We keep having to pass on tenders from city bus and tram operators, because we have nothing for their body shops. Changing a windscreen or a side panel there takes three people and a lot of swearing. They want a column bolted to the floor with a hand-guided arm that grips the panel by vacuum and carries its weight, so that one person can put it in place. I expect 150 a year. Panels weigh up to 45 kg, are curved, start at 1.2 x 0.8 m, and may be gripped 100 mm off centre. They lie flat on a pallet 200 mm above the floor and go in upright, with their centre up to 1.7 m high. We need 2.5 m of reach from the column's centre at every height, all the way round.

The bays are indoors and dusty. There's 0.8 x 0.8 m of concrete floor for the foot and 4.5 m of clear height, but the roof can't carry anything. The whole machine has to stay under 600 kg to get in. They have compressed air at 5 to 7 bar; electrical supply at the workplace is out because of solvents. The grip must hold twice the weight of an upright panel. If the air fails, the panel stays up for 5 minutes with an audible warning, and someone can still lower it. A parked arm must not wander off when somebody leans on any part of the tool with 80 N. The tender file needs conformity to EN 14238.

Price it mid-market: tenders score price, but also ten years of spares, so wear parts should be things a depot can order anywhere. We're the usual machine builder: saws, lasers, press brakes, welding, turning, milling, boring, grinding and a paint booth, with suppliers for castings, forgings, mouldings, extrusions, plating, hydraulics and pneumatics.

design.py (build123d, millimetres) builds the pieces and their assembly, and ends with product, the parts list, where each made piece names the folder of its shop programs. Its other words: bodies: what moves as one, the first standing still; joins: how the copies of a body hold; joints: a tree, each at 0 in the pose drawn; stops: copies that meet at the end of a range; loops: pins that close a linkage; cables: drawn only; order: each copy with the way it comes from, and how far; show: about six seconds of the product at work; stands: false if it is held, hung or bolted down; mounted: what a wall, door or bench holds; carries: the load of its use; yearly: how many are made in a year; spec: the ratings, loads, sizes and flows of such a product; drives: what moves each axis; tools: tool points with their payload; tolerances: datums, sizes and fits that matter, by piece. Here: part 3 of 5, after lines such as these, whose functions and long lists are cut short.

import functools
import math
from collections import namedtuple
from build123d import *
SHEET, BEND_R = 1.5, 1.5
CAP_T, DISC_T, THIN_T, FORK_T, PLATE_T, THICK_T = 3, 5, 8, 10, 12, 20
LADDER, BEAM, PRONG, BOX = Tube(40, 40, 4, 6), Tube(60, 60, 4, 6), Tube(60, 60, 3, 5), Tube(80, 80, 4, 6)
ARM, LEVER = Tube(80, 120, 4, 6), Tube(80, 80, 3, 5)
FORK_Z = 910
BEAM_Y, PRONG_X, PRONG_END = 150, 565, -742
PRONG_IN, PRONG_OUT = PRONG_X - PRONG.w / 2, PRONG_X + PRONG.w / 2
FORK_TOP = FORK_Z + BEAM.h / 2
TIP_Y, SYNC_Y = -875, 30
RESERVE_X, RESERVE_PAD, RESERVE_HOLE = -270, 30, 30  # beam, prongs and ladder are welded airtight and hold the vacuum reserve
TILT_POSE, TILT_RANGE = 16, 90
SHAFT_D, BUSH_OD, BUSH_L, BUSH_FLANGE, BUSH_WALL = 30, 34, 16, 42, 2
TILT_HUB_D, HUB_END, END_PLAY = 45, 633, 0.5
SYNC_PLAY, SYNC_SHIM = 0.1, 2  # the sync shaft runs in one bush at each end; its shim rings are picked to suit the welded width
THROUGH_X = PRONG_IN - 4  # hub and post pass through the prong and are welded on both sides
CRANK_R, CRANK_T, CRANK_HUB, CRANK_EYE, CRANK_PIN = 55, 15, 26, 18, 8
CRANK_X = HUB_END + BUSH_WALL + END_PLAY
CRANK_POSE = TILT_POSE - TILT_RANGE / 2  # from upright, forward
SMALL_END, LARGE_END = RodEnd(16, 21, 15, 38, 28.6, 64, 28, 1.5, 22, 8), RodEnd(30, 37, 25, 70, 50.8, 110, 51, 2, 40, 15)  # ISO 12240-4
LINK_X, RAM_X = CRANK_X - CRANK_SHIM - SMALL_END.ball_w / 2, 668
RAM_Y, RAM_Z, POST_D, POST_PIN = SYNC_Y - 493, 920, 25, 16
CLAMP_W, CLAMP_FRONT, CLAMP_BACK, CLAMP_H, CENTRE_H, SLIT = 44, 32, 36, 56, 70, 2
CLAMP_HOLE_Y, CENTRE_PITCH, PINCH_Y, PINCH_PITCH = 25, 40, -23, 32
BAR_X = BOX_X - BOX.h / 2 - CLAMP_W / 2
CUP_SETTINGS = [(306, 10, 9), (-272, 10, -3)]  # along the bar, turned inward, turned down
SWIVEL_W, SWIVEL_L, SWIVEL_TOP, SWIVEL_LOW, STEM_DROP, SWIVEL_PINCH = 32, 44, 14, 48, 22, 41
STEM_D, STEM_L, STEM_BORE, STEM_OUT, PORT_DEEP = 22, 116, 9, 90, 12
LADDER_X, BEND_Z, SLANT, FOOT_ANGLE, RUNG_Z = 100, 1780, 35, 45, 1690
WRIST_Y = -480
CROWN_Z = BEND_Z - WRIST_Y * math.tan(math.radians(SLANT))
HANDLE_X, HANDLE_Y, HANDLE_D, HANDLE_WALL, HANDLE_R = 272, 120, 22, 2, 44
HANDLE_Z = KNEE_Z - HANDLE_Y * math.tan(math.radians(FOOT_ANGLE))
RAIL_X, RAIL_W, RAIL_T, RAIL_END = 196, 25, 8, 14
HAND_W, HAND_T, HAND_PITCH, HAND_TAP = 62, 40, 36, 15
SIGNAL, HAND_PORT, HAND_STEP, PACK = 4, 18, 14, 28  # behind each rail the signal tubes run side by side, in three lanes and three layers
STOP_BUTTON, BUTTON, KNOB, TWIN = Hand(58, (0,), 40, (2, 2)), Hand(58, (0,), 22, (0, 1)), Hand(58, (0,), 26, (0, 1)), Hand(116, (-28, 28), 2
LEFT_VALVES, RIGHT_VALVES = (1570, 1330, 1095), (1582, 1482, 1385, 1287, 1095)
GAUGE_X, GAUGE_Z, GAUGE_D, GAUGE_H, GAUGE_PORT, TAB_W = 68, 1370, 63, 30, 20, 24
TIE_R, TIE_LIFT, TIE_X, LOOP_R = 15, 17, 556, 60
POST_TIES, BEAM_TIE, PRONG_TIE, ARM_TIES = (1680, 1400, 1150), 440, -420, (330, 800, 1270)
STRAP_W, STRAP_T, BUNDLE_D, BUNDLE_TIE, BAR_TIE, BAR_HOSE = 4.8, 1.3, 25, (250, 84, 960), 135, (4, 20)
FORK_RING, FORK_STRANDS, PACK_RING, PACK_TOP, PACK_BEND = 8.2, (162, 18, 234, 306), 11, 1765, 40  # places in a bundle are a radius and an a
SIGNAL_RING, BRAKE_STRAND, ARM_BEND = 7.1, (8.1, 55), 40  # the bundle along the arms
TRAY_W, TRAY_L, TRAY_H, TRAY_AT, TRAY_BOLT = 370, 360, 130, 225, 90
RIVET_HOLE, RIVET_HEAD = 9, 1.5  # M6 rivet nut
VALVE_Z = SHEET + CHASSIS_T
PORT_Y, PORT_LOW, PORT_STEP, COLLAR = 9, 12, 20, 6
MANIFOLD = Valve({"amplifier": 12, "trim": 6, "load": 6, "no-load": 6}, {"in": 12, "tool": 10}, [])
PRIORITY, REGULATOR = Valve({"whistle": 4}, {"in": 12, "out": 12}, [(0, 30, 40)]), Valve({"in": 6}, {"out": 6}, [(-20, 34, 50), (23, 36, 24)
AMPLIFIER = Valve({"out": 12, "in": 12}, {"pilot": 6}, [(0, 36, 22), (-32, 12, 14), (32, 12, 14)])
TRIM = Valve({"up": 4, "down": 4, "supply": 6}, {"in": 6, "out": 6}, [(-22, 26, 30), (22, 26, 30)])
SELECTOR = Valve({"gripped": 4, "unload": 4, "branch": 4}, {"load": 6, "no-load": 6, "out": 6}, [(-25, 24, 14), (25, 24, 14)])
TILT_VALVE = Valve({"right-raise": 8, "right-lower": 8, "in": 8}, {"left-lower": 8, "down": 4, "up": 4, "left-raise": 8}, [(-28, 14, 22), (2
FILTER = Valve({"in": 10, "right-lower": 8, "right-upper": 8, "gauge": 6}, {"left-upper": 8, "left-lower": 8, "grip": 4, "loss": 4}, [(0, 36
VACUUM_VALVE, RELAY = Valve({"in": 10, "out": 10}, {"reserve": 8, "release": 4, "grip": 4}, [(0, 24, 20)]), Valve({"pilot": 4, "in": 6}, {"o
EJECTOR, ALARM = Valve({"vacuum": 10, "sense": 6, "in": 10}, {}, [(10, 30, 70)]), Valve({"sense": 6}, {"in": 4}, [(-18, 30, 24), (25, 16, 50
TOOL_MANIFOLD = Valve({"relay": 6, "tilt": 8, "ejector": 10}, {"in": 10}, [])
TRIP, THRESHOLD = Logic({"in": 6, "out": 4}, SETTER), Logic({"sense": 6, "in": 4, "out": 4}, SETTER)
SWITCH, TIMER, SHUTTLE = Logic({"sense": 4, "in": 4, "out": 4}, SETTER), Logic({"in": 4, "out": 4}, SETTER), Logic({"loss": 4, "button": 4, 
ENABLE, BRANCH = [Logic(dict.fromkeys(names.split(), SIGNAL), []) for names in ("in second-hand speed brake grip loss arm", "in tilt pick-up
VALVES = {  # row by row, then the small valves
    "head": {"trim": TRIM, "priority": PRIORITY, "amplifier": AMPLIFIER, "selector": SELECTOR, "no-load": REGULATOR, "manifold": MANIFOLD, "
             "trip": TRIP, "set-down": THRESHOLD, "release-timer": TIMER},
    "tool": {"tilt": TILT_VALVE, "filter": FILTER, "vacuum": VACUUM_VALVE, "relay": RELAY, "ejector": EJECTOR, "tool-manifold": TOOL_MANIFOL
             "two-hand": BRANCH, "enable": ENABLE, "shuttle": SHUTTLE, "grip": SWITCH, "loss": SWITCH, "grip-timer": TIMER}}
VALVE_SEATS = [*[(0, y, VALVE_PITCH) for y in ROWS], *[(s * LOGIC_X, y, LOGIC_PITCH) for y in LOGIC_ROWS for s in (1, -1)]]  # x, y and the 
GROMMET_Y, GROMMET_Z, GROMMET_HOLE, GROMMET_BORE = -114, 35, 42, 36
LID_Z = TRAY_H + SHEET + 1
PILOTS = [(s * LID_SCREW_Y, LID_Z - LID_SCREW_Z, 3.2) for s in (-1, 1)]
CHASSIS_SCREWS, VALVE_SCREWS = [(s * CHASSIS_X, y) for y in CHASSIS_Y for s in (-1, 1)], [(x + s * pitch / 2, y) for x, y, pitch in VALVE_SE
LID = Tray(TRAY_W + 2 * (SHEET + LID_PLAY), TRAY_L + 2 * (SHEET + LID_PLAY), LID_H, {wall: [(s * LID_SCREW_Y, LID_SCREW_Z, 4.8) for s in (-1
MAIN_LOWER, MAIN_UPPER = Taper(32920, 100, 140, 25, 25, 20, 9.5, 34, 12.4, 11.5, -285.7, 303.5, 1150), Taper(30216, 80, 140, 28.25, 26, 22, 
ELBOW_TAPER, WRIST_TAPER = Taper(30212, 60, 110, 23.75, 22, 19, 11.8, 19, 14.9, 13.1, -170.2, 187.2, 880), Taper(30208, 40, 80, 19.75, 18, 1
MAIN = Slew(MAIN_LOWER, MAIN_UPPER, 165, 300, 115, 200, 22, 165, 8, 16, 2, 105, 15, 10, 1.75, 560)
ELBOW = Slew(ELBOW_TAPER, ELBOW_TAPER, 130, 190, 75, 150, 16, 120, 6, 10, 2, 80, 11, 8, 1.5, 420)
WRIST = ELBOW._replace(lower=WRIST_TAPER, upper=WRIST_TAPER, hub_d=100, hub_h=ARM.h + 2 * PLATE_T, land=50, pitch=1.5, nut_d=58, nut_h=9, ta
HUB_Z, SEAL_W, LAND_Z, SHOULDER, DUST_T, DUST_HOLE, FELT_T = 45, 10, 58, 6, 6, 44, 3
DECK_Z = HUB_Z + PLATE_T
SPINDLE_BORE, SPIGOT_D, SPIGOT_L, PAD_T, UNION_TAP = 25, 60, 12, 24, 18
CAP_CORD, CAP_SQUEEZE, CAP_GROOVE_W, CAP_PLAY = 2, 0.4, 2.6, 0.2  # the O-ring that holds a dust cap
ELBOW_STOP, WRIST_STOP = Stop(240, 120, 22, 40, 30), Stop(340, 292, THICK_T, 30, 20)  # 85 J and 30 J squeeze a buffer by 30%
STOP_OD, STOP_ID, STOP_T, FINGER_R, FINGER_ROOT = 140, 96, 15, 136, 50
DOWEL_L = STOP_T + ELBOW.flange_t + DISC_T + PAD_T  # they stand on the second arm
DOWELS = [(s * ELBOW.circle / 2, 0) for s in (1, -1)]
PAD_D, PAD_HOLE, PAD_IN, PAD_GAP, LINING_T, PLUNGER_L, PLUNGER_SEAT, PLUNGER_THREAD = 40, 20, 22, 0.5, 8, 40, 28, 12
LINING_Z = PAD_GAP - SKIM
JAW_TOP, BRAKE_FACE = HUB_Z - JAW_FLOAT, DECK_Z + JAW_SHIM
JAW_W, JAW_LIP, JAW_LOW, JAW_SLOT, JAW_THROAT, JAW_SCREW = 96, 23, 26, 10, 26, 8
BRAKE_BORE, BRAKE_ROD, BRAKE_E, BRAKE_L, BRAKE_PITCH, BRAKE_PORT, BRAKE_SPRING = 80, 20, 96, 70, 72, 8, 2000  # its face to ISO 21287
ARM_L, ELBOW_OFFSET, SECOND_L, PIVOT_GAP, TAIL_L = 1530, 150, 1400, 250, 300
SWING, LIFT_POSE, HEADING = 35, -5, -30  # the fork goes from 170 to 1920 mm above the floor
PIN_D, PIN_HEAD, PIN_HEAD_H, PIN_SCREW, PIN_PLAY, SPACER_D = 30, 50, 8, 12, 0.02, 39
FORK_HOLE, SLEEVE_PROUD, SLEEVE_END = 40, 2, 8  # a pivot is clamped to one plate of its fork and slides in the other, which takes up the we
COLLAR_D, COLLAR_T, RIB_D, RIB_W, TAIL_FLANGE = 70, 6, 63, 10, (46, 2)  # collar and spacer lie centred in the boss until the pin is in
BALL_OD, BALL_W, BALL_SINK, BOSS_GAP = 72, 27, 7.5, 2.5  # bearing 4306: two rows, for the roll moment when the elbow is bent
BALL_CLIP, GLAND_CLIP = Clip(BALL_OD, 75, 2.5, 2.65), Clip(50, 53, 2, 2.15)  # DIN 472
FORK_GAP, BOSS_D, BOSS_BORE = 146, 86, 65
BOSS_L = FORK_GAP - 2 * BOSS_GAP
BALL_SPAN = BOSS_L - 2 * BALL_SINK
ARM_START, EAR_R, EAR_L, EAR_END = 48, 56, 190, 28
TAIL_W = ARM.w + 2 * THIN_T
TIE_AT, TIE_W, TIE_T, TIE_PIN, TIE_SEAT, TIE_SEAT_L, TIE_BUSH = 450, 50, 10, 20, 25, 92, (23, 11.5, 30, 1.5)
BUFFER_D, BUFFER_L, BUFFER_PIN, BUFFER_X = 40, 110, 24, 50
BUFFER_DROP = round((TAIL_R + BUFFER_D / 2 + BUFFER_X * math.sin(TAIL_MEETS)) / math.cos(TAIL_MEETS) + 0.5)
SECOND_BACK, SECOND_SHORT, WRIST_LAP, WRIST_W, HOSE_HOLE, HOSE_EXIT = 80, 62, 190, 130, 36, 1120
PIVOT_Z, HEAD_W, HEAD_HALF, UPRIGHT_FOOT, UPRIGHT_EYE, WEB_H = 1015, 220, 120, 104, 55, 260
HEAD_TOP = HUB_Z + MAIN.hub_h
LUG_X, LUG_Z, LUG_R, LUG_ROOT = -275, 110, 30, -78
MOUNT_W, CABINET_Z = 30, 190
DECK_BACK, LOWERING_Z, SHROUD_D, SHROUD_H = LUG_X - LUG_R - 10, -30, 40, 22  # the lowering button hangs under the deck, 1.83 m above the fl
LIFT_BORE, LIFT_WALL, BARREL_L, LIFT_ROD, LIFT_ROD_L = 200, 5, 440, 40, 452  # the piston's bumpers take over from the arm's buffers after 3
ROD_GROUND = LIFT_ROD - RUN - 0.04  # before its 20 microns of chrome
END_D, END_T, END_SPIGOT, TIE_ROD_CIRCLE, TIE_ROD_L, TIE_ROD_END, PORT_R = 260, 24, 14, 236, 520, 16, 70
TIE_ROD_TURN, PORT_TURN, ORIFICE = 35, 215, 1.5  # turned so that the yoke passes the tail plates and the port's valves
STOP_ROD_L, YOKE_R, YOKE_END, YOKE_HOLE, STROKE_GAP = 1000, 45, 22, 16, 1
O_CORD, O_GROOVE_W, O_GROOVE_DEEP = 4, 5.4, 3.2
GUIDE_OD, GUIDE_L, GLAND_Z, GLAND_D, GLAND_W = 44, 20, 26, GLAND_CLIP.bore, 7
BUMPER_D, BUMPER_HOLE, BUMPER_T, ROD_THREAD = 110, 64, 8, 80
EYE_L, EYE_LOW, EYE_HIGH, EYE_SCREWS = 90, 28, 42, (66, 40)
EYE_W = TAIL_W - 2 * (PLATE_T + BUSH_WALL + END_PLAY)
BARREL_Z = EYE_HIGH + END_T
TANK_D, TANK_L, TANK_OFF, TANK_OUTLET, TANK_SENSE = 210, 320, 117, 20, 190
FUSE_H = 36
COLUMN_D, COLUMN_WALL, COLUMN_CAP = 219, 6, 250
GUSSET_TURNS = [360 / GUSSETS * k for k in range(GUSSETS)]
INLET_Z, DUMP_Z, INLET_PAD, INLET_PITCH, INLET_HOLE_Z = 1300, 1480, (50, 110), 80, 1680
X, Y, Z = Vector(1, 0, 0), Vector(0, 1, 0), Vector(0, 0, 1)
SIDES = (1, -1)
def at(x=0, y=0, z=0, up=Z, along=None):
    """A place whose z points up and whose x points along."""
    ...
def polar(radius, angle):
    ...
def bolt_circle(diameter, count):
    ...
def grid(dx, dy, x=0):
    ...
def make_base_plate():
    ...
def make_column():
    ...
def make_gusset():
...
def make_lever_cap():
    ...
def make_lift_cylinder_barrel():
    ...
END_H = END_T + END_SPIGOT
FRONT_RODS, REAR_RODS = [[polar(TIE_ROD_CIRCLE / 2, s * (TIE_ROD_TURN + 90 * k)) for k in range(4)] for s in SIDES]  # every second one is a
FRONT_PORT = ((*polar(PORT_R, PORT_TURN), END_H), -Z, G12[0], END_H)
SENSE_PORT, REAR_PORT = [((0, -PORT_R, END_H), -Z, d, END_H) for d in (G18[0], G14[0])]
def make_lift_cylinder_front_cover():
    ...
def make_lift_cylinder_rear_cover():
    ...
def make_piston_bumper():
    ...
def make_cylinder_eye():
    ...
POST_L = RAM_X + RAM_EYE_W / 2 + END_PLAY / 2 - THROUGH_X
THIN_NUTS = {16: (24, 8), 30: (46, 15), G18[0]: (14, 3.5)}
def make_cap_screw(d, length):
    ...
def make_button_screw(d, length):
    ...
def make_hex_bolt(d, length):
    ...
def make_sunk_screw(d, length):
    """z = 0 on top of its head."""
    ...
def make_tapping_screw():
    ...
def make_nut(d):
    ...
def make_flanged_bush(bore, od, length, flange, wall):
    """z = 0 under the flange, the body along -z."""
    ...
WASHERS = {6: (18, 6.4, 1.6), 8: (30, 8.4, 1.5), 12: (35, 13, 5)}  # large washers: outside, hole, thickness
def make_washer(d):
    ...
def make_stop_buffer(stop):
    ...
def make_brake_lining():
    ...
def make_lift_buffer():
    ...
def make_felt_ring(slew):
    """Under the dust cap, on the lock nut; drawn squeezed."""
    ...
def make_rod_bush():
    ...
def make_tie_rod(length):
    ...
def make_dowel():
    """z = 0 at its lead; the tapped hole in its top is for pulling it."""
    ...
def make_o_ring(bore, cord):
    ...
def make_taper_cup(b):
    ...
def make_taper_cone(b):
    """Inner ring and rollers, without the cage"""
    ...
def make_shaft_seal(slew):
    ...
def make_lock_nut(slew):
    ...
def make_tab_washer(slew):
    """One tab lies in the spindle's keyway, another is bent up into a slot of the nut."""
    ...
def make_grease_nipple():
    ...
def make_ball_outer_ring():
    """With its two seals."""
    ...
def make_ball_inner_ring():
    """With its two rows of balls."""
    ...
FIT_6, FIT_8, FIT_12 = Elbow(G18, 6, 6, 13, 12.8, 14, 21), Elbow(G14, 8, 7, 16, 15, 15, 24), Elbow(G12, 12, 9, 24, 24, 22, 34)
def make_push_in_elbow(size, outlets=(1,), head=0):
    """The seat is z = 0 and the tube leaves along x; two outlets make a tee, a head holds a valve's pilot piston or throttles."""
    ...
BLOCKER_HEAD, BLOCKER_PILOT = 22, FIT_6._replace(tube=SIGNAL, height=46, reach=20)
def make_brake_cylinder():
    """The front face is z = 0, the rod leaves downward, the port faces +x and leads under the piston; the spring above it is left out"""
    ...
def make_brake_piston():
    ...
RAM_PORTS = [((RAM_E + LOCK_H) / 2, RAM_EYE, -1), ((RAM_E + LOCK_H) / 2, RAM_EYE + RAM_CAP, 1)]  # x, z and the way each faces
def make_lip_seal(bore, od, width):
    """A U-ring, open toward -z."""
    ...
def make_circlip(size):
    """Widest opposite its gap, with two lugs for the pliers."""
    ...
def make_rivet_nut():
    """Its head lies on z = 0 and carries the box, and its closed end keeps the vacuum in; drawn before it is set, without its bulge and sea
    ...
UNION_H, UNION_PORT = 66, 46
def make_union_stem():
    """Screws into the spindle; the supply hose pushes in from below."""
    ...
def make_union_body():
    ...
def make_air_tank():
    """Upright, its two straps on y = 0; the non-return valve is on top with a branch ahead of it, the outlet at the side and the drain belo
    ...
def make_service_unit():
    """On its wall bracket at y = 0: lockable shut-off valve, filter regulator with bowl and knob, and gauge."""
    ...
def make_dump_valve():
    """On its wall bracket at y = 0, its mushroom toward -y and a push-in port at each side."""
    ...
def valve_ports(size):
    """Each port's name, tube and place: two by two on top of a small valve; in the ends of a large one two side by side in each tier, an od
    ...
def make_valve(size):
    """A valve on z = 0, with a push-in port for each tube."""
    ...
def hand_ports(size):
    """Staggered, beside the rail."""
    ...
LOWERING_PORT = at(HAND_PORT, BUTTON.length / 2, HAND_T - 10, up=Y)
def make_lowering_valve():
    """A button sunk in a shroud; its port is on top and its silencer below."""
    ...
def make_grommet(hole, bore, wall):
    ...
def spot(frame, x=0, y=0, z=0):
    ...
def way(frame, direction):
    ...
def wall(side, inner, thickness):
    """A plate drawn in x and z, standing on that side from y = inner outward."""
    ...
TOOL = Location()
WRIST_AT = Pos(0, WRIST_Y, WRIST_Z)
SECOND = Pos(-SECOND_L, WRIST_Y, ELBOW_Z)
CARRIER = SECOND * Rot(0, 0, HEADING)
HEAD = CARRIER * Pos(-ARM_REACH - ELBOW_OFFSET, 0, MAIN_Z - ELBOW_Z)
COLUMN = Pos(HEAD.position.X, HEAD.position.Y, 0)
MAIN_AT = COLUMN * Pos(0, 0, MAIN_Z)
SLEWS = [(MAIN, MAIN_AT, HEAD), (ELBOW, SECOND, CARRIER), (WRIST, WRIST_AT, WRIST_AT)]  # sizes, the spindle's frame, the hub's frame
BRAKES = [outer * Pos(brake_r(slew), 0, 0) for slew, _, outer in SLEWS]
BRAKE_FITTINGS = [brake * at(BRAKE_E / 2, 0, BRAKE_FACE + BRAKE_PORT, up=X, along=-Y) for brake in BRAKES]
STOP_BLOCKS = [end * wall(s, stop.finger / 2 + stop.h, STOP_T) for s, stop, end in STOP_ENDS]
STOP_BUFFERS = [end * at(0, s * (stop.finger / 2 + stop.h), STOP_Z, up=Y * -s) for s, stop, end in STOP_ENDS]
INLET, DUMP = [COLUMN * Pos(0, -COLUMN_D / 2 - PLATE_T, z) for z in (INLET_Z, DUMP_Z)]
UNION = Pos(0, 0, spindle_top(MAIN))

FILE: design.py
UPPER, LOWER = [HEAD * Pos(0, 0, z) * Rot(0, -LIFT_POSE, 0) for z in (PIVOT_Z, PIVOT_Z - PIVOT_GAP)]
LEVEL = Rot(0, LIFT_POSE, 0)
PIVOTS = [arm * Pos(x, 0, 0) * LEVEL for x in (0, ARM_L) for arm in (UPPER, LOWER)]  # two in the head, two in the elbow
EARS = [LOWER, *[arm * Pos(ARM_L, 0, 0) * Rot(0, 180, 0) for arm in (UPPER, LOWER)]]
TUBE_ENDS = [at(ARM_START, up=-X), at(ARM_L - ARM_START, up=X)]  # caps keep the ends of upper arm and lever square when the bent elbow twists them
TIES = [arm * Pos(TIE_AT, 0, 0) * LEVEL for arm in (UPPER, LOWER)]
TIE_IN = TIE_SEAT_L / 2 + TIE_BUSH[3]
BUFFERS = [HEAD * Pos(s * BUFFER_X, 0, PIVOT_Z - BUFFER_DROP) for s in SIDES]
TAIL, LUG = UPPER * Pos(-TAIL_L, 0, 0) * LEVEL, HEAD * Pos(LUG_X, 0, LUG_Z)
FORK_OUT, TAIL_OUT = FORK_GAP / 2 + FORK_T, TAIL_W / 2 + END_PLAY + TAIL_FLANGE[1]
PINNED = [*[(pivot, FORK_OUT, FORK_OUT + SLEEVE_PROUD + SLEEVE_END) for pivot in PIVOTS], *[(pivot, out, out + WASHERS[PIN_SCREW][2]) for pivot, out in ((LUG, TAIL_W / 2), (TAIL, TAIL_OUT))]]  # from its middle to the heads of a pin and of its screw


def lift_span(angle):
    """From the cylinder's lower pin to its upper, along the arm and upward."""
    dx, dz = polar(-TAIL_L, angle)
    return dx - LUG_X, PIVOT_Z + dz - LUG_Z


LIFT_L = math.hypot(*lift_span(LIFT_POSE))
LIFT = LUG * Rot(0, math.degrees(math.atan2(*lift_span(LIFT_POSE))), 0)
REAR, FRONT = LIFT * at(z=EYE_HIGH + END_H, up=-Z), LIFT * Pos(0, 0, BARREL_Z + BARREL_L - END_SPIGOT)
YOKE_DROP = LARGE_END.reach + THIN_NUTS[LARGE_END.d][1] + THICK_T
PISTON, YOKE = LIFT * Pos(0, 0, LIFT_L - YOKE_DROP - LIFT_ROD_L), LIFT * Pos(0, 0, LIFT_L - YOKE_DROP) * Rot(0, 0, TIE_ROD_TURN + 90)
YOKE_FACES = [at(up=-Z), at(z=THICK_T)]
STROKE_ENDS = [LIFT * Pos(0, 0, math.hypot(*lift_span(s * SWING)) - YOKE_DROP) * face for s, face in zip(SIDES, YOKE_FACES)]  # the face of the yoke that leads, with the arm up and down
FUSE, SENSE = FRONT * at(*FRONT_PORT[0], along=-Y), FRONT * Pos(*SENSE_PORT[0])
BLOCKER = FUSE * Pos(0, 0, FUSE_H)
HANGER = HEAD * at(DECK_BACK, 0, DECK_Z, up=-X, along=-Z)
LOWERING = HEAD * at(DECK_BACK - FORK_T, 0, LOWERING_Z, up=-X, along=-Y)
TANK = HEAD * Pos(0, HEAD_W / 2, CABINET_Z)

SLANT_WAY, FOOT_WAY = Vector(0, *polar(1, 180 - SLANT)), Vector(0, *polar(1, 180 - FOOT_ANGLE))
SLANT_UP = SLANT_WAY.cross(X)
CABINET = HEAD * at(0, -HEAD_W / 2, CABINET_Z, up=-Y)
TOOL_BOX = at(*(Vector(0, 0, BEND_Z) + SLANT_WAY * TRAY_AT + SLANT_UP * (LADDER.w / 2 + RIVET_HEAD)), up=SLANT_UP, along=-X)
BOXES = {"head": CABINET, "tool": TOOL_BOX}
VALVE_PLACES = {name: box * Pos(x, y, VALVE_Z) for body, box in BOXES.items() for name, (x, y, _) in zip(VALVES[body], VALVE_SEATS)}
RESERVE = at(RESERVE_X, BEAM_Y + BEAM.w / 2 + FORK_T, FORK_Z, up=Y)
GROMMETS = [at(TRAY_W / 2, GROMMET_Y, GROMMET_Z, up=-X), at(-TRAY_W / 2, GROMMET_Y, GROMMET_Z, up=X), at(0, TRAY_L / 2, GROMMET_Z, up=-Y)]
LADDER_OUT, RAIL_Y = LADDER_X + LADDER.h / 2, HANDLE_Y - HANDLE_D / 2
HANDLE_ENDS = [at(s * LADDER_OUT, HANDLE_Y, z, up=X * s) for s in SIDES for z in (HANDLE_Z, RUNG_Z)]
RIGHT_HAND, LEFT_HAND = [[at(s * RAIL_X, RAIL_Y, z, up=Y, along=-X) for z in heights] for s, heights in zip(SIDES, (RIGHT_VALVES, LEFT_VALVES))]
GAUGE = at(GAUGE_X, LADDER.w / 2 + CAP_T, GAUGE_Z, up=Y, along=-X)

TIP = Pos(0, TIP_Y, FORK_Z) * Rot(TILT_POSE, 0, 0)
CRANK_WAY = Vector(0, *polar(1, 90 + CRANK_POSE))
CRANKS = [at(s * CRANK_X, y, FORK_Z, up=X * s, along=CRANK_WAY) for y in (TIP_Y, SYNC_Y) for s in SIDES]  # two at the tips, two on the sync shaft
PIN_BACK, PIN_Z = CRANK_R * CRANK_WAY.Y, FORK_Z + CRANK_R * CRANK_WAY.Z
LINK_ENDS = [at(s * LINK_X, y + PIN_BACK, PIN_Z, up=Y * end, along=Z) for s in SIDES for y, end in ((TIP_Y, -1), (SYNC_Y, 1))]
RAM_SPAN = Vector(0, SYNC_Y + PIN_BACK - RAM_Y, PIN_Z - RAM_Z)
RAMS = [at(s * RAM_X, RAM_Y, RAM_Z, up=RAM_SPAN.normalized(), along=RAM_SPAN.normalized().cross(X)) for s in SIDES]
RAM_ENDS = [ram * Pos(0, 0, RAM_SPAN.length) for ram in RAMS]
RAM_FITTINGS = [ram * at(x, 0, z, up=Z * faces, along=Y * s) for s, ram in zip(SIDES, RAMS) for x, z, faces in RAM_PORTS]
RAM_SPACER = RAM_X - SMALL_END.ball_w / 2 - CRANK_X - CRANK_T
TILT_BUSHES = [*[at(s * x, TIP_Y, FORK_Z, up=X * (s * end)) for s in SIDES for x, end in ((PRONG_OUT, -1), (HUB_END, 1))], *[at(s * (HUB_END - SYNC_SHIM), SYNC_Y, FORK_Z, up=X * s) for s in SIDES]]
FLIP = {1: Location(), -1: Rot(0, 180, 0)}
CENTRES = [TIP * Pos(s * BAR_X, 0, 0) * FLIP[-s] for s in SIDES]
CUP_FRAMES = [(s, TIP * Pos(s * BAR_X, 0, height) * Rot(0, 0, -s * inward), down) for s in SIDES for height, inward, down in CUP_SETTINGS]
CUP_CLAMPS = [frame * FLIP[s] for s, frame, _ in CUP_FRAMES]
CUP_PIVOTS = [frame * Pos(-s * (CLAMP_W + SWIVEL_W) / 2, CLAMP_HOLE_Y, 0) * Rot(down, 0, 0) for s, frame, down in CUP_FRAMES]
SWIVELS = [pivot * Rot(0, 0, 90 + 90 * s) for pivot, (s, _, _) in zip(CUP_PIVOTS, CUP_FRAMES)]
STEMS = [pivot * at(0, STEM_L - STEM_OUT, -STEM_DROP, up=-Y, along=Z) for pivot in CUP_PIVOTS]
STEM_FITTINGS = [stem * at(up=-Z, along=X * -end) for stem, end in zip(STEMS, SIDES * 2)]  # each points to the middle of its bar
HOSE_BUSHES = [COLUMN * at(0, -COLUMN_D / 2, INLET_HOLE_Z, up=-Y), *[SECOND * Pos(x, 0, -DISC_T - PAD_T) for x in (0, HOSE_EXIT)]]
HOSE_TIES = [*[at(s * LADDER_OUT, 0, z, up=X * s, along=Z) for s in SIDES for z in POST_TIES], *[at(s * BEAM_TIE, BEAM_Y, FORK_TOP) for s in SIDES],
             *[at(s * TIE_X, PRONG_TIE, FORK_TOP, along=Y) for s in SIDES], *[UPPER * Pos(x, 0, ARM.h / 2) for x in ARM_TIES]]
BAR_TIES = [TIP * at(s * BAR_X, 0, up * BAR_TIE, along=Vector(-s * BAR_HOSE[0], BAR_HOSE[1]).normalized()) for s in SIDES for up in SIDES]
BUNDLE_TIES = [at(s * BUNDLE_TIE[0], *BUNDLE_TIE[1:], up=X) for s in SIDES]


# ---------------------------------------------------------------- hoses

Corner = namedtuple("Corner", "body point radius", defaults=[0])


def on(body, frame, *points, radius=0):
    return [Corner(body, spot(frame, *point), radius) for point in points]


def hose(d, corners):
    """A tube through the corners, each rounded to its own radius or to four diameters, where there is room."""
    points = [corner.point for corner in corners]
    ways = [(b - a).normalized() for a, b in zip(points, points[1:])]
    wants = [0, *[max(corner.radius, 4 * d) * math.tan(math.radians(a.get_angle(b)) / 2) for corner, a, b in zip(corners[1:], ways, ways[1:])], 0]
    room = [min(1, ((b - a).length - 1) / max(u + v, 1e-6)) for a, b, u, v in zip(points, points[1:], wants, wants[1:])]
    through = [(corners[0].body, points[0], ways[0])]
    for k in range(1, len(points) - 1):
        body, back = corners[k].body, wants[k] * min(room[k - 1], room[k])
        through += [(body, points[k] - ways[k - 1] * back, ways[k - 1]), (body, points[k] + ways[k] * back, ways[k])] if back > 0.5 else [(body, points[k], ways[k])]
    through.append((corners[-1].body, points[-1], ways[-1]))
    return {"d": d, "finish": "black plastic", "through": [[body, [round(v, 2) for v in p], [round(v, 4) for v in w]] for body, p, w in through]}


def beside(corners, offset):
    """The corners of a hose that keeps its place in a bundle."""
    ways = [(b.point - a.point).normalized() for a, b in zip(corners, corners[1:])]
    moved = []
    for corner, before, after in zip(corners, [ways[0], *ways], [*ways, ways[-1]]):
        mitre = offset - before * (offset.dot(before + after) / before.dot(before + after))
        moved.append(corner._replace(point=corner.point + mitre))
        offset = mitre - after * mitre.dot(after)
    return moved


def from_fitting(body, frame, size, run, side=1):
    return on(body, frame, (side * size.reach, 0, size.height), (side * (size.reach + run), 0, size.height))


def to_fitting(*where):
    return from_fitting(*where)[::-1]


def through_side(body, side, y=0, z=0, run=55, radius=0):
    return on(body, BOXES[body], *[(side * x, GROMMET_Y + y, GROMMET_Z + z) for x in (TRAY_W / 2 - 5, TRAY_W / 2 + run)], radius=radius)


# A leg is the corners of a tube from inside a box to where it ends, or to the other box.

def port_legs():
    return {f"{name}.{port}": on(body, VALVE_PLACES[name] * place, (0, 0, COLLAR + 1), (0, 0, COLLAR))
            for body, valves in VALVES.items() for name, size in valves.items() for port, _, place in valve_ports(size)}

def head_legs():
    beyond, side = -HEAD_W - GROMMET_Z, functools.partial(through_side, "head")
    return {
        "tank": side(1, 3, -5, 70) + on("head", TANK, (255, beyond + 60, TANK_OUTLET), (255, TANK_OFF, TANK_OUTLET), (TANK_D / 2 + 25, TANK_OFF, TANK_OUTLET)),
        "supply": side(1, 5, 8, 35) + on("head", TANK, (225, beyond - 20, TANK_SENSE), (225, TANK_OFF, TANK_SENSE), (28, TANK_OFF, TANK_SENSE)),
        "main-brake": side(1, -7, 6, 45) + to_fitting("main caliper", BRAKE_FITTINGS[0], FIT_6, 110),
        "blocker": side(-1, -6, run=115) + on("head", HEAD, (LUG_X - 45, -200, 260)) + to_fitting("lift barrel", BLOCKER, FIT_12, 95),
        "blocker-pilot": side(-1, 6, 7, 90) + on("head", HEAD, (LUG_X - 30, -215, 280)) + to_fitting("lift barrel", BLOCKER, BLOCKER_PILOT, 130),
        "cylinder": side(-1, 6, -5, 55) + on("head", HEAD, (LUG_X + 30, -190, 280)) + on("lift barrel", SENSE, (46, -85, FIT_6.height)) + to_fitting("lift barrel", SENSE, FIT_6, 25)}


def arm_path():
    """The middle of the bundle, from the cabinet along both arms and through two spindles to the tool's box."""
    top, inside, lift = TRAY_L / 2, -DISC_T - PAD_T - ARM.h / 2, ARM.h / 2 + TIE_LIFT
    path = (on("head", CABINET, (0, top - 5, GROMMET_Z), (0, top + 260, GROMMET_Z)) + on("head", HEAD, (-90, -150, PIVOT_Z - 60))
            + on("upper arm", UPPER, (-70, -110, 190), (130, 0, 180), (230, 0, lift), (ARM_L - 190, 0, lift), (ARM_L - 60, 0, 190))
            + on("elbow", CARRIER, (0, 0, 530), (0, 0, hub_top(ELBOW) + 30)) + on("second arm", SECOND, (0, 0, inside), (HOSE_EXIT, 0, inside), (HOSE_EXIT, 0, 130), (SECOND_L, 0, 130))
            + on("second arm", WRIST_AT, (0, 0, hub_top(WRIST) + 30)) + on("tool", WRIST_AT, (0, 0, -92)) + on("tool", TOOL_BOX, (0, top + 50, GROMMET_Z), (0, top - 5, GROMMET_Z)))
    return [corner._replace(radius=ARM_BEND) for corner in path]


def arm_strand(radius, angle):
    x, z = polar(radius, angle)
    return beside(arm_path(), way(CABINET, (x, 0, z)))


def arm_legs():
    """Eight signal tubes and the brake line lie round the supply; the brake line leaves the bundle for the tees of elbow and wrist."""
    brake, (_, elbow, wrist), over = arm_strand(*BRAKE_STRAND), BRAKE_FITTINGS, hub_top(WRIST) + 80
    return {"arm": arm_path(), **{f"arm.{name}": arm_strand(SIGNAL_RING, BRAKE_STRAND[1] + 360 * k / (len(ARM_SIGNALS) + 1)) for k, name in enumerate(ARM_SIGNALS, 1)},
            "elbow-brake": brake[:8] + on("elbow", CARRIER, (40, -40, 480), (brake_r(ELBOW), -70, 300)) + to_fitting("elbow caliper", elbow, FIT_6, 45),
            "between-brakes": from_fitting("elbow caliper", elbow, FIT_6, 45, -1) + on("elbow", CARRIER, (brake_r(ELBOW), 60, 360), (30, -40, 360)) + [Corner("elbow", brake[9].point + Z * 60)]
            + brake[9:13] + on("second arm", WRIST_AT, (120, -60, over + 10)) + to_fitting("wrist caliper", wrist, FIT_6, 45),
            "wrist-brake": brake[:13:-1] + on("second arm", WRIST_AT, (5, -15, over), (120, 50, over)) + to_fitting("wrist caliper", wrist, FIT_6, 45, -1)}


def fork_path(s):
    """The middle of the bundle, from the tool's box down the ladder and along beam and prong."""
    post, lie = LADDER_OUT + TIE_LIFT, FORK_TOP + TIE_LIFT
    return through_side("tool", -s, 0, -2, 128, LOOP_R) + on("tool", TOOL, (s * 310, -15, 1800), radius=LOOP_R) + on("tool", TOOL, *[(s * x, y, z) for x, y, z in (
        (post, 0, 1715), (post, 0, 1090), (post + 3, 78, lie + 5), BUNDLE_TIE, (290, 86, lie + 3), (390, BEAM_Y, lie), (TIE_X, BEAM_Y, lie), (TIE_X, -690, lie))])


def fork_legs():
    """To the cups and the tilt cylinder of each side; the gauge's tube lies in the middle of the right bundle, the reserve's in that of the left."""
    post, lie = LADDER_OUT + TIE_LIFT, FORK_TOP + TIE_LIFT
    legs = {"gauge": fork_path(1)[:4] + on("tool", TOOL, (post, 0, 1640), (post, 40, 1580)) + on("tool", GAUGE, (-GAUGE_PORT, 130, GAUGE_H / 2), (-GAUGE_PORT, 36, GAUGE_H / 2)),
            "reserve": fork_path(-1)[:5] + on("tool", TOOL, (-post - 5, BEAM_Y - 50, lie - 5), (-post - 15, BEAM_Y + 55, lie - 5)) + to_fitting("tool", RESERVE, FIT_8, 50)}
    for k, (s, side) in enumerate(zip(SIDES, ("right", "left"))):
        tip, strands = f"{side} tip", [beside(fork_path(s), way(TOOL_BOX, (0, *polar(FORK_RING, angle)))) for angle in FORK_STRANDS]
        for port, (name, strand, fitting) in enumerate(zip(("upper-cup", "lower-cup"), strands, STEM_FITTINGS[2 * k:])):
            outlet, up, height = from_fitting(tip, fitting, FIT_8, 27), SIDES[port], CUP_SETTINGS[port][0]
            bar = on(tip, TIP, *[(s * (BAR_X - x), y, z) for x, y, z in ((*BAR_HOSE, height - up * 100 - 40 * (up > 0)), (*BAR_HOSE, up * 110), (36, 6, up * 55), (36 + 9 * port, 14, -up * 5))])
            legs[f"{side}.{name}"] = strand + on("tool", TOOL, (s * (BAR_X - 25 - 9 * port), -790, FORK_Z + 12 + 14 * port)) + (outlet + bar)[::-1]
        for port, (name, strand, fitting) in enumerate(zip(("raise", "lower"), strands[2:], RAM_FITTINGS[2 * k:])):
            x, low, inlet = PRONG_IN + 4 + 9 * port, FORK_Z - PRONG.h / 2 - 8, to_fitting(f"{side} tilt barrel", fitting, FIT_8, 18)
            y, leave = inlet[-1].point.Y, x + 6 * port  # where the hose turns off the beam
            down = on("tool", TOOL, (s * (leave - 60), BEAM_Y - 12, lie - 5 + 8 * port), (s * (leave - 45), 85, lie - 10), (s * (leave - 36), 75, low), (s * x, -40, low), (s * x, y, low), (s * (PRONG_OUT + 3), y, low))
            legs[f"{side}.{name}"] = strand[:-2] + down + inlet
    return legs


def hand_legs():
    """A square pack of signal tubes leaves each bundle and runs down behind the rail, where each turns off to its port. One tube joins the two stop buttons."""
    legs, ends = {}, {}
    for s, hands, controls in zip(SIDES, (RIGHT_HAND, LEFT_HAND), CONTROLS):
        behind = hands[0] * Pos(HAND_PORT + SIGNAL, 0, -PACK - SIGNAL)
        pack = on("tool", behind, (0, 0, 0)) + on("tool", behind, (0, PACK_TOP - behind.position.Z, 0), radius=PACK_BEND) + beside(fork_path(s), way(TOOL_BOX, Z) * PACK_RING)[2::-1]
        for hand, (name, size, layers) in zip(hands, controls):
            for (port, layer), lane, place in zip(layers.items(), size.lanes, hand_ports(size)):
                ends[f"{name}.{port}"] = on("tool", hand * place, (0, 0, PACK + layer * SIGNAL), (0, 0, COLLAR))
                legs[f"{name}.{port}"] = beside(pack, way(behind, (lane - 1, 0, 1 - layer)) * SIGNAL)[:0:-1] + ends[f"{name}.{port}"]
    return legs | {"between-stops": ends["upper-stop.out"][::-1] + ends["lower-stop.in"]}


ARM_SIGNALS = ("run", "enable", "up", "down", "gripped", "unload", "release", "whistle")
# The hand valves, right and left, from the top: name, size, and its ports with the layer of each tube
CONTROLS = [[("upper-stop", STOP_BUTTON, {"in": 0, "out": 0}), ("brake-knob", KNOB, {"in": 0, "out": 0}), ("speed-knob", KNOB, {"in": 1, "out": 1}), ("second-hand", BUTTON, {"in": 2, "out": 2}),
             ("lower-stop", STOP_BUTTON, {"in": 0, "out": 1})],
            [("tilt-buttons", TWIN, {"up": 0, "in": 0, "down": 0}), ("grip-buttons", TWIN, {"pick-up": 1, "in": 1, "release": 1}), ("lift-buttons", TWIN, {"up": 2, "in": 2, "down": 2})]]

# Every tube that enters a box: its diameter and its legs. Between two legs stands its way across the box: how far it runs on from each, and the height at which it crosses, if it rises.
TUBES = [
    # supply
    (12, "tank", (42, 38, 0), "priority.in"),
    (12, "priority.out", (46, 70, 0), "manifold.in"),
    (10, "manifold.tool", (62, 42, 100), "arm", (24, 118, 0), "tool-manifold.in"),
    # stop chain
    (6, "supply", (34, 30, 0), "trip.in"),
    (4, "trip.out", (54, 6, 0), "arm.run", (30, 26, 80), "upper-stop.in"),
    (4, "lower-stop.out", (34, 30, 0), "enable.in"),
    (4, "blocker-pilot", (16, 6, 68), "arm.enable", (6, 66, 0), "enable.arm"),
    (4, "enable.second-hand", (46, 14, 0), "second-hand.in"),
    (4, "second-hand.out", (112, 0, 76), "two-hand.in"),
    # lift
    (6, "manifold.no-load", (86, 22, 0), "no-load.in"),
    (6, "manifold.load", (18, 34, 0), "load.in"),
    (6, "no-load.out", (54, 22, 56), "selector.no-load"),
    (6, "load.out", (26, 22, 60), "selector.load"),
    (6, "selector.out", (42, 34, 92), "trim.in"),
    (6, "manifold.trim", (70, 26, 76), "trim.supply"),
    (6, "trim.out", (22, 30, 56), "amplifier.pilot"),
    (12, "manifold.amplifier", (122, 30, 0), "amplifier.in"),
    (12, "amplifier.out", (14, 20, 0), "blocker"),
    (4, "enable.speed", (22, 4, 0), "speed-knob.in"),
    (4, "speed-knob.out", (22, 38, 112), "lift-buttons.in"),
    (4, "trim.up", (22, 40, 120), "arm.up", (56, 40, 68), "lift-buttons.up"),
    (4, "trim.down", (14, 48, 108), "arm.down", (6, 18, 72), "lift-buttons.down"),
    # vacuum and warning
    (10, "tool-manifold.ejector", (82, 34, 112), "ejector.in"),
    (10, "ejector.vacuum", (54, 62, 0), "vacuum.in"),
    (8, "vacuum.reserve", (22, 76, 0), "reserve"),
    (10, "vacuum.out", (34, 70, 92), "filter.in"),
    (8, "filter.right-upper", (34, 36, 92), "right.upper-cup"),
    (8, "filter.right-lower", (22, 42, 0), "right.lower-cup"),
    (8, "filter.left-upper", (14, 68, 0), "left.upper-cup"),
    (8, "filter.left-lower", (58, 48, 0), "left.lower-cup"),
    (6, "filter.gauge", (26, 48, 0), "gauge"),
    (6, "ejector.sense", (26, 22, 0), "alarm.sense"),
    (4, "priority.whistle", (26, 56, 104), "arm.whistle", (8, 58, 0), "alarm.in"),
    # pick-up
    (4, "two-hand.pick-up", (18, 32, 0), "grip-buttons.in"),
    (4, "grip-buttons.pick-up", (22, 42, 72), "vacuum.grip"),
    (4, "filter.grip", (14, 0, 72), "grip.sense"),
    (4, "enable.grip", (34, 18, 0), "grip.in"),
    (4, "grip.out", (34, 26, 0), "grip-timer.in"),
    (4, "selector.gripped", (38, 56, 104), "arm.gripped", (4, 14, 0), "grip-timer.out"),
    # release
    (4, "grip-buttons.release", (4, 14, 0), "shuttle.button"),
    (4, "filter.loss", (14, 18, 0), "loss.sense"),
    (4, "enable.loss", (78, 82, 0), "loss.in"),
    (4, "loss.out", (66, 22, 0), "shuttle.loss"),
    (4, "selector.unload", (18, 52, 112), "arm.unload", (4, 0, 68), "shuttle.out"),
    (4, "selector.branch", (22, 34, 0), "set-down.in"),
    (6, "cylinder", (18, 42, 0), "set-down.sense"),
    (4, "set-down.out", (62, 26, 0), "release-timer.in"),
    (4, "release-timer.out", (18, 6, 0), "arm.release", (10, 58, 64), "vacuum.release"),
    # tilt
    (8, "tool-manifold.tilt", (30, 30, 104), "tilt.in"),
    (4, "two-hand.tilt", (26, 8, 0), "tilt-buttons.in"),
    (4, "tilt-buttons.up", (6, 18, 0), "tilt.up"),
    (4, "tilt-buttons.down", (8, 42, 76), "tilt.down"),
    (8, "tilt.right-raise", (18, 18, 0), "right.raise"),
    (8, "tilt.right-lower", (30, 20, 0), "right.lower"),
    (8, "tilt.left-raise", (22, 28, 0), "left.raise"),
    (8, "tilt.left-lower", (30, 46, 0), "left.lower"),
    # brakes
    (4, "enable.brake", (46, 4, 0), "brake-knob.in"),
    (4, "brake-knob.out", (16, 54, 76), "relay.pilot"),
    (6, "tool-manifold.relay", (22, 22, 64), "relay.in"),
    (6, "relay.out", (26, 44, 104), "wrist-brake"),
    (6, "elbow-brake", (8, 12, 92), "main-brake"),
]


def crossing(first, second, reaches, height):
    """The corners between two legs that start in the same box."""
    body, ends = first[0].body, []
    up = way(BOXES[body], Z)
    for (start, onward, *_), reach in zip((first, second), reaches):
        out = (start.point - onward.point).normalized()
        end = start.point + out * reach
        top = end + up * (height - (end - BOXES[body].position).dot(up))
        ends.append([Corner(body, point) for point in ([end] if not height else [top] if out.dot(up) > 0.9 else [end, top])])
    return ends[0] + ends[1][::-1]


def hoses():
    legs, tubes = port_legs() | head_legs() | arm_legs() | fork_legs() | hand_legs(), []
    for d, start, *rest in TUBES:
        corners = legs[start][::-1]
        for (*reaches, height), name in zip(rest[::2], rest[1::2]):
            corners = corners[:-1] + crossing(corners[::-1], legs[name], reaches, height) + legs[name][1:]
        tubes.append(hose(d, corners))
    tank_top, dump, rise = TANK_L / 2 + 45, DUMP_Z - INLET_Z, INLET_HOLE_Z - DUMP_Z
    return [
        hose(12, on("base", INLET, (50, -27, 0), (115, -27, 0), (115, -27, dump), (50, -27, dump))),
        hose(12, on("base", DUMP, (-50, -27, 0), (-115, -27, 0), (-115, -70, rise - 30), (0, -70, rise)) + on("base", COLUMN, (0, 0, INLET_HOLE_Z)) + on("base", MAIN_AT * UNION, (0, 0, -14))),
        hose(12, on("head", HEAD * UNION, (44, 0, UNION_PORT), (150, 0, UNION_PORT)) + on("head", TANK, (150, TANK_OFF, tank_top + 60), (0, TANK_OFF, tank_top + 60), (0, TANK_OFF, tank_top))),
        hose(6, from_fitting("lift barrel", SENSE, FIT_6, 25, -1) + on("lift barrel", SENSE, (-46, -70, FIT_6.height)) + on("head", HEAD, (LUG_X - 100, -140, 300), (LUG_X - 80, -130, 90))
             + on("head", LOWERING * LOWERING_PORT, (0, 0, 55), (0, 0, COLLAR))),
        hose(6, legs["between-brakes"]), hose(SIGNAL, legs["between-stops"]), *tubes]


if __name__ == "__main__":
    def copies(piece, places):
        return [place * piece for place in places]

    def bearing_places(slew, frame):
        return [frame * at(z=LAND_Z + slew.lower.width, up=-Z), frame * Pos(0, 0, upper_seat(slew))]

    def flange_places(slew, frame, lift=0):
        return [frame * Pos(x, y, slew.flange_t + lift) for x, y in bolt_circle(slew.circle, slew.screws)]

    big_bush = make_flanged_bush(SHAFT_D, BUSH_OD, BUSH_L, BUSH_FLANGE, BUSH_WALL)
    ball_places = [pivot * at(y=s * BALL_SPAN / 2, up=Y * -s) for pivot in PIVOTS for s in SIDES]
    boxes = BOXES.values()
    small_ends = [*LINK_ENDS, *RAM_ENDS]
    pin_ends = [*[tie * at(y=s * TIE_PIN_L / 2, up=Y * s) for tie in TIES for s in SIDES], *[at(s * (THROUGH_X + POST_L), RAM_Y, RAM_Z, up=X * s) for s in SIDES]]
    second_axis = -DISC_T - PAD_T - ARM.h / 2
    assembly = Compound(children=[
        COLUMN * make_base_plate(),  # Base plate-1
        COLUMN * Pos(0, 0, THICK_T) * make_column(),  # Column-1
        *copies(make_gusset(), [COLUMN * Rot(0, 0, turn) * at(COLUMN_D / 2, THIN_T / 2, THICK_T, up=-Y) for turn in GUSSET_TURNS]),  # Gusset
        MAIN_AT * Pos(0, 0, -DISC_T - PAD_T) * make_column_cap(),  # Column cap-1
        *copies(make_inlet_pad(), [place * at(up=Y) for place in (INLET, DUMP)]),  # Inlet pad
        INLET * make_service_unit(),  # Air service unit-1
        DUMP * make_dump_valve(),  # Column stop button valve-1
        *copies(make_cap_screw(8, 12), [place * at(0, -4, s * INLET_PITCH / 2, up=-Y) for place in (INLET, DUMP) for s in SIDES]),  # Inlet screw

        MAIN_AT * Pos(0, 0, -DISC_T) * make_main_brake_disc(),  # Main brake disc-1
        SECOND * Pos(0, 0, -DISC_T) * make_elbow_brake_disc(),  # Elbow brake disc-1
        WRIST_AT * Pos(0, 0, -DISC_T) * make_brake_disc(),  # Brake disc-1
        SECOND * Pos(0, 0, -DISC_T - PAD_T) * make_slew_pad(),  # Slew pad-1
        WRIST_AT * Pos(0, 0, -DISC_T - PAD_T) * make_tool_pad(),  # Tool pad-1
        MAIN_AT * make_main_spindle(),  # Main spindle-1
        SECOND * make_elbow_spindle(),  # Elbow spindle-1
        WRIST_AT * make_wrist_spindle(),  # Wrist spindle-1
        *copies(make_hex_bolt(16, 50), flange_places(MAIN, MAIN_AT)),  # Main flange screw
        *copies(make_hex_bolt(10, 55), flange_places(ELBOW, SECOND, STOP_T)),  # Flange screw, thread lock
        *copies(make_cap_screw(10, 55), [at(x, WRIST_Y + y, CROWN_Z, up=-Z) for x, y in bolt_circle(WRIST.circle, WRIST.screws)]),  # Tool screw
        HEAD * make_main_hub(),  # Main hub-1
        CARRIER * make_elbow_hub(),  # Elbow hub-1
        WRIST_AT * make_wrist_hub(),  # Wrist hub-1
        bearing_places(MAIN, HEAD)[0] * make_taper_cup(MAIN_LOWER),  # Main lower bearing outer ring-1
        bearing_places(MAIN, MAIN_AT)[0] * make_taper_cone(MAIN_LOWER),  # Main lower bearing inner ring-1
        bearing_places(MAIN, HEAD)[1] * make_taper_cup(MAIN_UPPER),  # Main bearing outer ring-1
        bearing_places(MAIN, MAIN_AT)[1] * make_taper_cone(MAIN_UPPER),  # Main bearing inner ring-1
        *copies(make_taper_cup(ELBOW_TAPER), bearing_places(ELBOW, CARRIER)),  # Elbow bearing outer ring
        *copies(make_taper_cone(ELBOW_TAPER), bearing_places(ELBOW, SECOND)),  # Elbow bearing inner ring
        *copies(make_taper_cup(WRIST_TAPER), bearing_places(WRIST, WRIST_AT)),  # Wrist bearing outer ring
        *copies(make_taper_cone(WRIST_TAPER), bearing_places(WRIST, WRIST_AT)),  # Wrist bearing inner ring
        MAIN_AT * make_main_cone_spacer(),  # Main cone spacer-1
        SECOND * make_elbow_cone_spacer(),  # Elbow cone spacer-1
        WRIST_AT * make_wrist_cone_spacer(),  # Wrist cone spacer-1
        HEAD * Pos(0, 0, HUB_Z) * make_shaft_seal(MAIN),  # Main shaft seal-1
        CARRIER * Pos(0, 0, HUB_Z) * make_shaft_seal(ELBOW),  # Elbow shaft seal-1
        WRIST_AT * Pos(0, 0, HUB_Z) * make_shaft_seal(WRIST),  # Wrist shaft seal-1
        MAIN_AT * Pos(0, 0, nut_z(MAIN) - MAIN.tab_t) * make_tab_washer(MAIN),  # Main tab washer-1
        SECOND * Pos(0, 0, nut_z(ELBOW) - ELBOW.tab_t) * make_tab_washer(ELBOW),  # Elbow tab washer-1
        WRIST_AT * Pos(0, 0, nut_z(WRIST) - WRIST.tab_t) * make_tab_washer(WRIST),  # Wrist tab washer-1
        MAIN_AT * Pos(0, 0, nut_z(MAIN)) * make_lock_nut(MAIN),  # Main lock nut-1
        SECOND * Pos(0, 0, nut_z(ELBOW)) * make_lock_nut(ELBOW),  # Elbow lock nut-1
        WRIST_AT * Pos(0, 0, nut_z(WRIST)) * make_lock_nut(WRIST),  # Wrist lock nut-1
        HEAD * Pos(0, 0, hub_top(MAIN) - DUST_T) * make_main_dust_cap(),  # Main dust cap-1
        CARRIER * Pos(0, 0, hub_top(ELBOW) - DUST_T) * make_elbow_dust_cap(),  # Elbow dust cap-1
        WRIST_AT * Pos(0, 0, hub_top(WRIST) - DUST_T) * make_wrist_dust_cap(),  # Wrist dust cap-1
        HEAD * Pos(0, 0, hub_top(MAIN) - DUST_T / 2) * make_o_ring(MAIN.upper.od, CAP_CORD),  # Main cap O-ring-1
        CARRIER * Pos(0, 0, hub_top(ELBOW) - DUST_T / 2) * make_o_ring(ELBOW.upper.od, CAP_CORD),  # Elbow cap O-ring-1
        WRIST_AT * Pos(0, 0, hub_top(WRIST) - DUST_T / 2) * make_o_ring(WRIST.upper.od, CAP_CORD),  # Wrist cap O-ring-1
        HEAD * Pos(0, 0, hub_top(MAIN) - DUST_T - FELT_T) * make_felt_ring(MAIN),  # Main felt ring-1
        CARRIER * Pos(0, 0, hub_top(ELBOW) - DUST_T - FELT_T) * make_felt_ring(ELBOW),  # Elbow felt ring-1
        WRIST_AT * Pos(0, 0, hub_top(WRIST) - DUST_T - FELT_T) * make_felt_ring(WRIST),  # Wrist felt ring-1
        *copies(make_grease_nipple(), [outer * at(*nipple_hole(slew)[0], up=X) for slew, _, outer in SLEWS]),  # Grease nipple
        MAIN_AT * UNION * make_union_stem(),  # Rotary union stem-1
        HEAD * UNION * make_union_body(),  # Rotary union body-1
        SECOND * Pos(0, 0, ELBOW.flange_t) * make_stop_ring(),  # Stop ring-1
        *copies(make_dowel(), [SECOND * Pos(x, y, ELBOW.flange_t + STOP_T - DOWEL_L) for x, y in DOWELS]),  # Stop ring dowel
        WRIST_AT * Pos(WRIST_STOP.r, 0, 0) * wall(1, -WRIST_STOP.finger / 2, WRIST_STOP.finger) * make_stop_post(),  # Stop post-1
        *copies(make_stop_block(), STOP_BLOCKS),  # Stop block
        *copies(make_stop_buffer(ELBOW_STOP), STOP_BUFFERS[:2]),  # Stop buffer
        *copies(make_stop_buffer(WRIST_STOP), STOP_BUFFERS[2:]),  # Wrist stop buffer

        *copies(make_brake_caliper(), BRAKES),  # Brake caliper
        *copies(make_caliper_shim(), [brake * Pos(0, 0, DECK_Z) for brake in BRAKES]),  # Caliper shim
        *copies(make_caliper_sleeve(), [brake * Pos(x, y, JAW_TOP) for brake in BRAKES for x, y in grid(BRAKE_PITCH, BRAKE_PITCH)]),  # Caliper sleeve
        *copies(make_brake_lining(), [brake * Pos(0, 0, z) for z in (-PAD_SEAT, LINING_Z) for brake in BRAKES]),  # Brake lining
        *copies(make_brake_plunger(), [brake * Pos(0, 0, LINING_Z + LINING_T) for brake in BRAKES]),  # Brake plunger
        *copies(make_cap_screw(PLUNGER_THREAD, 25), [brake * at(z=LINING_Z + LINING_T + PLUNGER_SEAT, up=-Z) for brake in BRAKES]),  # Plunger screw, thread lock
        *copies(make_brake_cylinder(), [brake * Pos(0, 0, BRAKE_FACE) for brake in BRAKES]),  # Brake cylinder body
        *copies(make_brake_piston(), [brake * Pos(0, 0, BRAKE_FACE) for brake in BRAKES]),  # Brake cylinder rod
        *copies(make_cap_screw(JAW_SCREW, 100), [brake * Pos(x, y, BRAKE_FACE + BRAKE_L) for brake in BRAKES for x, y in grid(BRAKE_PITCH, BRAKE_PITCH)]),  # Caliper screw
        BRAKE_FITTINGS[0] * make_push_in_elbow(FIT_6),  # Brake line elbow-1
        *copies(make_push_in_elbow(FIT_6, SIDES), BRAKE_FITTINGS[1:]),  # Brake line tee

        HEAD * Pos(0, 0, HUB_Z) * make_head_deck(),  # Head deck-1
        HEAD * Pos(0, 0, HEAD_TOP - THICK_T) * make_head_plate(),  # Head plate-1
        *copies(make_cylinder_lug(), [HEAD * wall(s, TAIL_W / 2 - PLATE_T, PLATE_T) for s in SIDES]),  # Cylinder lug
        *copies(make_mount_bar(), [HEAD * at(x * LADDER_X, s * (HEAD_W / 2 - PLATE_T), DECK_Z, up=Y * s, along=Z) for s in SIDES for x in SIDES]),  # Mount bar
        *copies(make_head_upright(), [HEAD * wall(s, FORK_GAP / 2, FORK_T) for s in SIDES]),  # Head upright
        HEAD * at(THIN_T - UPRIGHT_FOOT, 0, HEAD_TOP + WEB_H / 2, up=X) * make_head_web(),  # Head web-1
        *copies(make_buffer_pin(), [buffer * at(y=-FORK_GAP / 2, up=Y) for buffer in BUFFERS]),  # Buffer pin
        *copies(make_lift_buffer(), [buffer * at(y=-BUFFER_L / 2, up=Y) for buffer in BUFFERS]),  # Lift buffer
        *copies(make_cap_screw(12, 25), [buffer * at(y=s * (FORK_GAP / 2 + FORK_T), up=Y * s) for s in SIDES for buffer in BUFFERS]),  # Buffer screw
        HANGER * make_valve_hanger(),  # Valve hanger-1
        LOWERING * make_lowering_valve(),  # Lowering valve-1
        *copies(make_button_screw(5, 20), [LOWERING * at(0, s * HAND_PITCH / 2, -FORK_T, up=-Z) for s in SIDES]),  # Lowering valve screw
        TANK * make_air_tank(),  # Air tank-1
        *copies(make_cap_screw(6, 16), [TANK * at(x, 4, z, up=Y) for x, z in BOX_BOLTS]),  # Tank screw

        *copies(make_valve_box(), boxes),  # Valve box
        *copies(make_valve_box_lid(), [box * at(z=LID_Z, up=-Z) for box in boxes]),  # Valve box lid
        *copies(make_tapping_screw(), [box * at(s * LID.w / 2, y, z, up=X * s) for box in boxes for s in SIDES for y, z, _ in PILOTS]),  # Lid screw
        *copies(make_grommet(GROMMET_HOLE, GROMMET_BORE, SHEET), [box * place for box in boxes for place in GROMMETS]),  # Grommet
        *copies(make_valve_chassis(), [box * Pos(0, 0, SHEET) for box in boxes]),  # Valve chassis
        *copies(make_button_screw(5, 12), [box * at(x, y, 0, up=-Z) for box in boxes for x, y in CHASSIS_SCREWS]),  # Chassis screw
        *copies(make_nut(5), [box * Pos(x, y, VALVE_Z) for box in boxes for x, y in CHASSIS_SCREWS]),  # Chassis nut
        VALVE_PLACES["trim"] * make_valve(TRIM),  # Lift trim valve-1
        VALVE_PLACES["priority"] * make_valve(PRIORITY),  # Priority valve-1
        VALVE_PLACES["amplifier"] * make_valve(AMPLIFIER),  # Flow amplifier-1
        VALVE_PLACES["selector"] * make_valve(SELECTOR),  # Load selector valve-1
        *copies(make_valve(REGULATOR), [VALVE_PLACES["no-load"], VALVE_PLACES["load"]]),  # Balance regulator
        VALVE_PLACES["manifold"] * make_valve(MANIFOLD),  # Air manifold-1
        VALVE_PLACES["trip"] * make_valve(TRIP),  # Pressure trip valve-1
        VALVE_PLACES["set-down"] * make_valve(THRESHOLD),  # Set-down valve-1
        *copies(make_valve(TIMER), [VALVE_PLACES["release-timer"], VALVE_PLACES["grip-timer"]]),  # Time delay valve
        VALVE_PLACES["tilt"] * make_valve(TILT_VALVE),  # Tilt valve-1
        VALVE_PLACES["filter"] * make_valve(FILTER),  # Vacuum filter-1
        VALVE_PLACES["vacuum"] * make_valve(VACUUM_VALVE),  # Vacuum valve-1
        VALVE_PLACES["relay"] * make_valve(RELAY),  # Brake relay valve-1
        VALVE_PLACES["ejector"] * make_valve(EJECTOR),  # Vacuum ejector-1
        VALVE_PLACES["tool-manifold"] * make_valve(TOOL_MANIFOLD),  # Tool manifold-1
        VALVE_PLACES["alarm"] * make_valve(ALARM),  # Vacuum alarm-1
        VALVE_PLACES["two-hand"] * make_valve(BRANCH),  # Two-hand distributor-1
        VALVE_PLACES["enable"] * make_valve(ENABLE),  # Enable distributor-1
        VALVE_PLACES["grip"] * make_valve(SWITCH),  # Grip switch valve-1
        VALVE_PLACES["loss"] * make_valve(SWITCH),  # Loss switch valve-1
        VALVE_PLACES["shuttle"] * make_valve(SHUTTLE),  # Shuttle valve-1
        *copies(make_sunk_screw(5, 12), [box * at(x, y, SHEET, up=-Z) for body, box in BOXES.items() for x, y in VALVE_SCREWS[:2 * len(VALVES[body])]]),  # Valve screw

        *copies(make_cap_screw(6, 12), [CABINET * Pos(x, y, SHEET) for x, y in BOX_BOLTS]),  # Cabinet screw
        *copies(make_cap_screw(6, 20), [TOOL_BOX * Pos(x, y, SHEET) for x, y in BOX_BOLTS]),  # Box screw
        *copies(make_rivet_nut(), [TOOL_BOX * Pos(x, y, -RIVET_HEAD) for x, y in BOX_BOLTS]),  # Rivet nut

        UPPER * Pos(ARM_START, 0, 0) * make_upper_arm(),  # Upper arm-1
        LOWER * Pos(ARM_START, 0, 0) * make_parallel_lever(),  # Parallel lever-1
        *copies(make_lever_cap(), [LOWER * end for end in TUBE_ENDS]),  # Lever cap
        *copies(make_tail_plate(), [UPPER * wall(s, ARM.w / 2, THIN_T) for s in SIDES]),  # Tail plate
        *copies(make_arm_ear(), [end * wall(s, ARM.w / 2, THIN_T) for end in EARS for s in SIDES]),  # Arm ear
        *copies(make_pivot_boss(), [pivot * at(y=-BOSS_L / 2, up=Y) for pivot in PIVOTS]),  # Pivot boss
        *copies(make_ball_outer_ring(), ball_places),  # Pivot bearing outer ring
        *copies(make_ball_inner_ring(), ball_places),  # Pivot bearing inner ring
        *copies(make_bearing_spacer(), [pivot * at(y=BALL_W - BALL_SPAN / 2, up=Y) for pivot in PIVOTS]),  # Bearing spacer
        *copies(make_circlip(BALL_CLIP), [place * at(up=-Z) for place in ball_places]),  # Pivot circlip
        *copies(make_pivot_collar(), [pivot * at(y=-FORK_GAP / 2, up=Y) for pivot in PIVOTS]),  # Pivot collar
        *copies(make_pivot_sleeve(), [pivot * at(y=BALL_SPAN / 2, up=Y) for pivot in PIVOTS]),  # Pivot sleeve
        *copies(make_pivot_pin(), [pivot * at(y=-near, up=Y) for pivot, near, _ in PINNED[:4]]),  # Pivot pin
        *copies(make_cylinder_pin(), [pivot * at(y=-near, up=Y) for pivot, near, _ in PINNED[4:]]),  # Cylinder pin
        *copies(make_washer(PIN_SCREW), [pivot * at(y=near, up=Y) for pivot, near, _ in PINNED[4:]]),  # Pin washer
        *copies(make_cap_screw(PIN_SCREW, 25), [pivot * at(y=far, up=Y) for pivot, _, far in PINNED]),  # Pin screw, thread lock
        *copies(make_tie_pin(), [tie * at(y=-TIE_PIN_L / 2, up=Y) for tie in TIES]),  # Tie pin
        *copies(make_tie_link(), [TIES[0] * at(y=s * TIE_IN, up=Y * s, along=-Z) for s in SIDES]),  # Tie link
        *copies(make_flanged_bush(TIE_PIN, *TIE_BUSH), [tie * at(y=s * TIE_IN, up=Y * -s) for s in SIDES for tie in TIES]),  # Tie bush
        *copies(make_washer(8), pin_ends),  # End washer
        *copies(make_button_screw(8, 16), [end * Pos(0, 0, WASHERS[8][2]) for end in pin_ends]),  # End screw, thread lock

        LIFT * make_cylinder_eye(),  # Cylinder eye-1
        *copies(big_bush, [*[LIFT * at(y=s * EYE_W / 2, up=Y * s) for s in SIDES], *TILT_BUSHES]),  # Flanged bush
        *copies(make_cap_screw(12, 90), [LIFT * at(x, y, -EYE_LOW, up=-Z) for x, y in grid(*EYE_SCREWS)]),  # Eye screw
        REAR * make_lift_cylinder_rear_cover(),  # Lift cylinder rear cover-1
        LIFT * Pos(0, 0, BARREL_Z) * make_lift_cylinder_barrel(),  # Lift cylinder barrel-1
        FRONT * make_lift_cylinder_front_cover(),  # Lift cylinder front cover-1
        *copies(make_o_ring(LIFT_BORE - 7, O_CORD), [end * Pos(0, 0, END_SPIGOT / 2) for end in (REAR, FRONT)]),  # Cover O-ring
        *copies(make_piston_bumper(), [end * Pos(0, 0, -BUMPER_T) for end in (REAR, FRONT)]),  # Piston bumper
        FRONT * make_rod_bush(),  # Rod bush-1
        FRONT * Pos(0, 0, GLAND_Z) * make_lip_seal(ROD_GROUND, GLAND_D, GLAND_W),  # Rod seal-1
        FRONT * Pos(0, 0, GLAND_Z + GLAND_W) * make_circlip(GLAND_CLIP),  # Seal circlip-1
        *copies(make_tie_rod(TIE_ROD_L), [FRONT * Pos(x, y, END_H + TIE_ROD_END) for x, y in FRONT_RODS[::2]]),  # Tie rod
        *copies(make_tie_rod(STOP_ROD_L), [FRONT * Pos(x, y, END_H + TIE_ROD_END + STOP_ROD_L - TIE_ROD_L) for x, y in FRONT_RODS[1::2]]),  # Stop rod
        *copies(make_nut(12), [end * Pos(x, y, END_H) for end, rods in ((REAR, REAR_RODS), (FRONT, FRONT_RODS)) for x, y in rods]),  # Tie rod nut
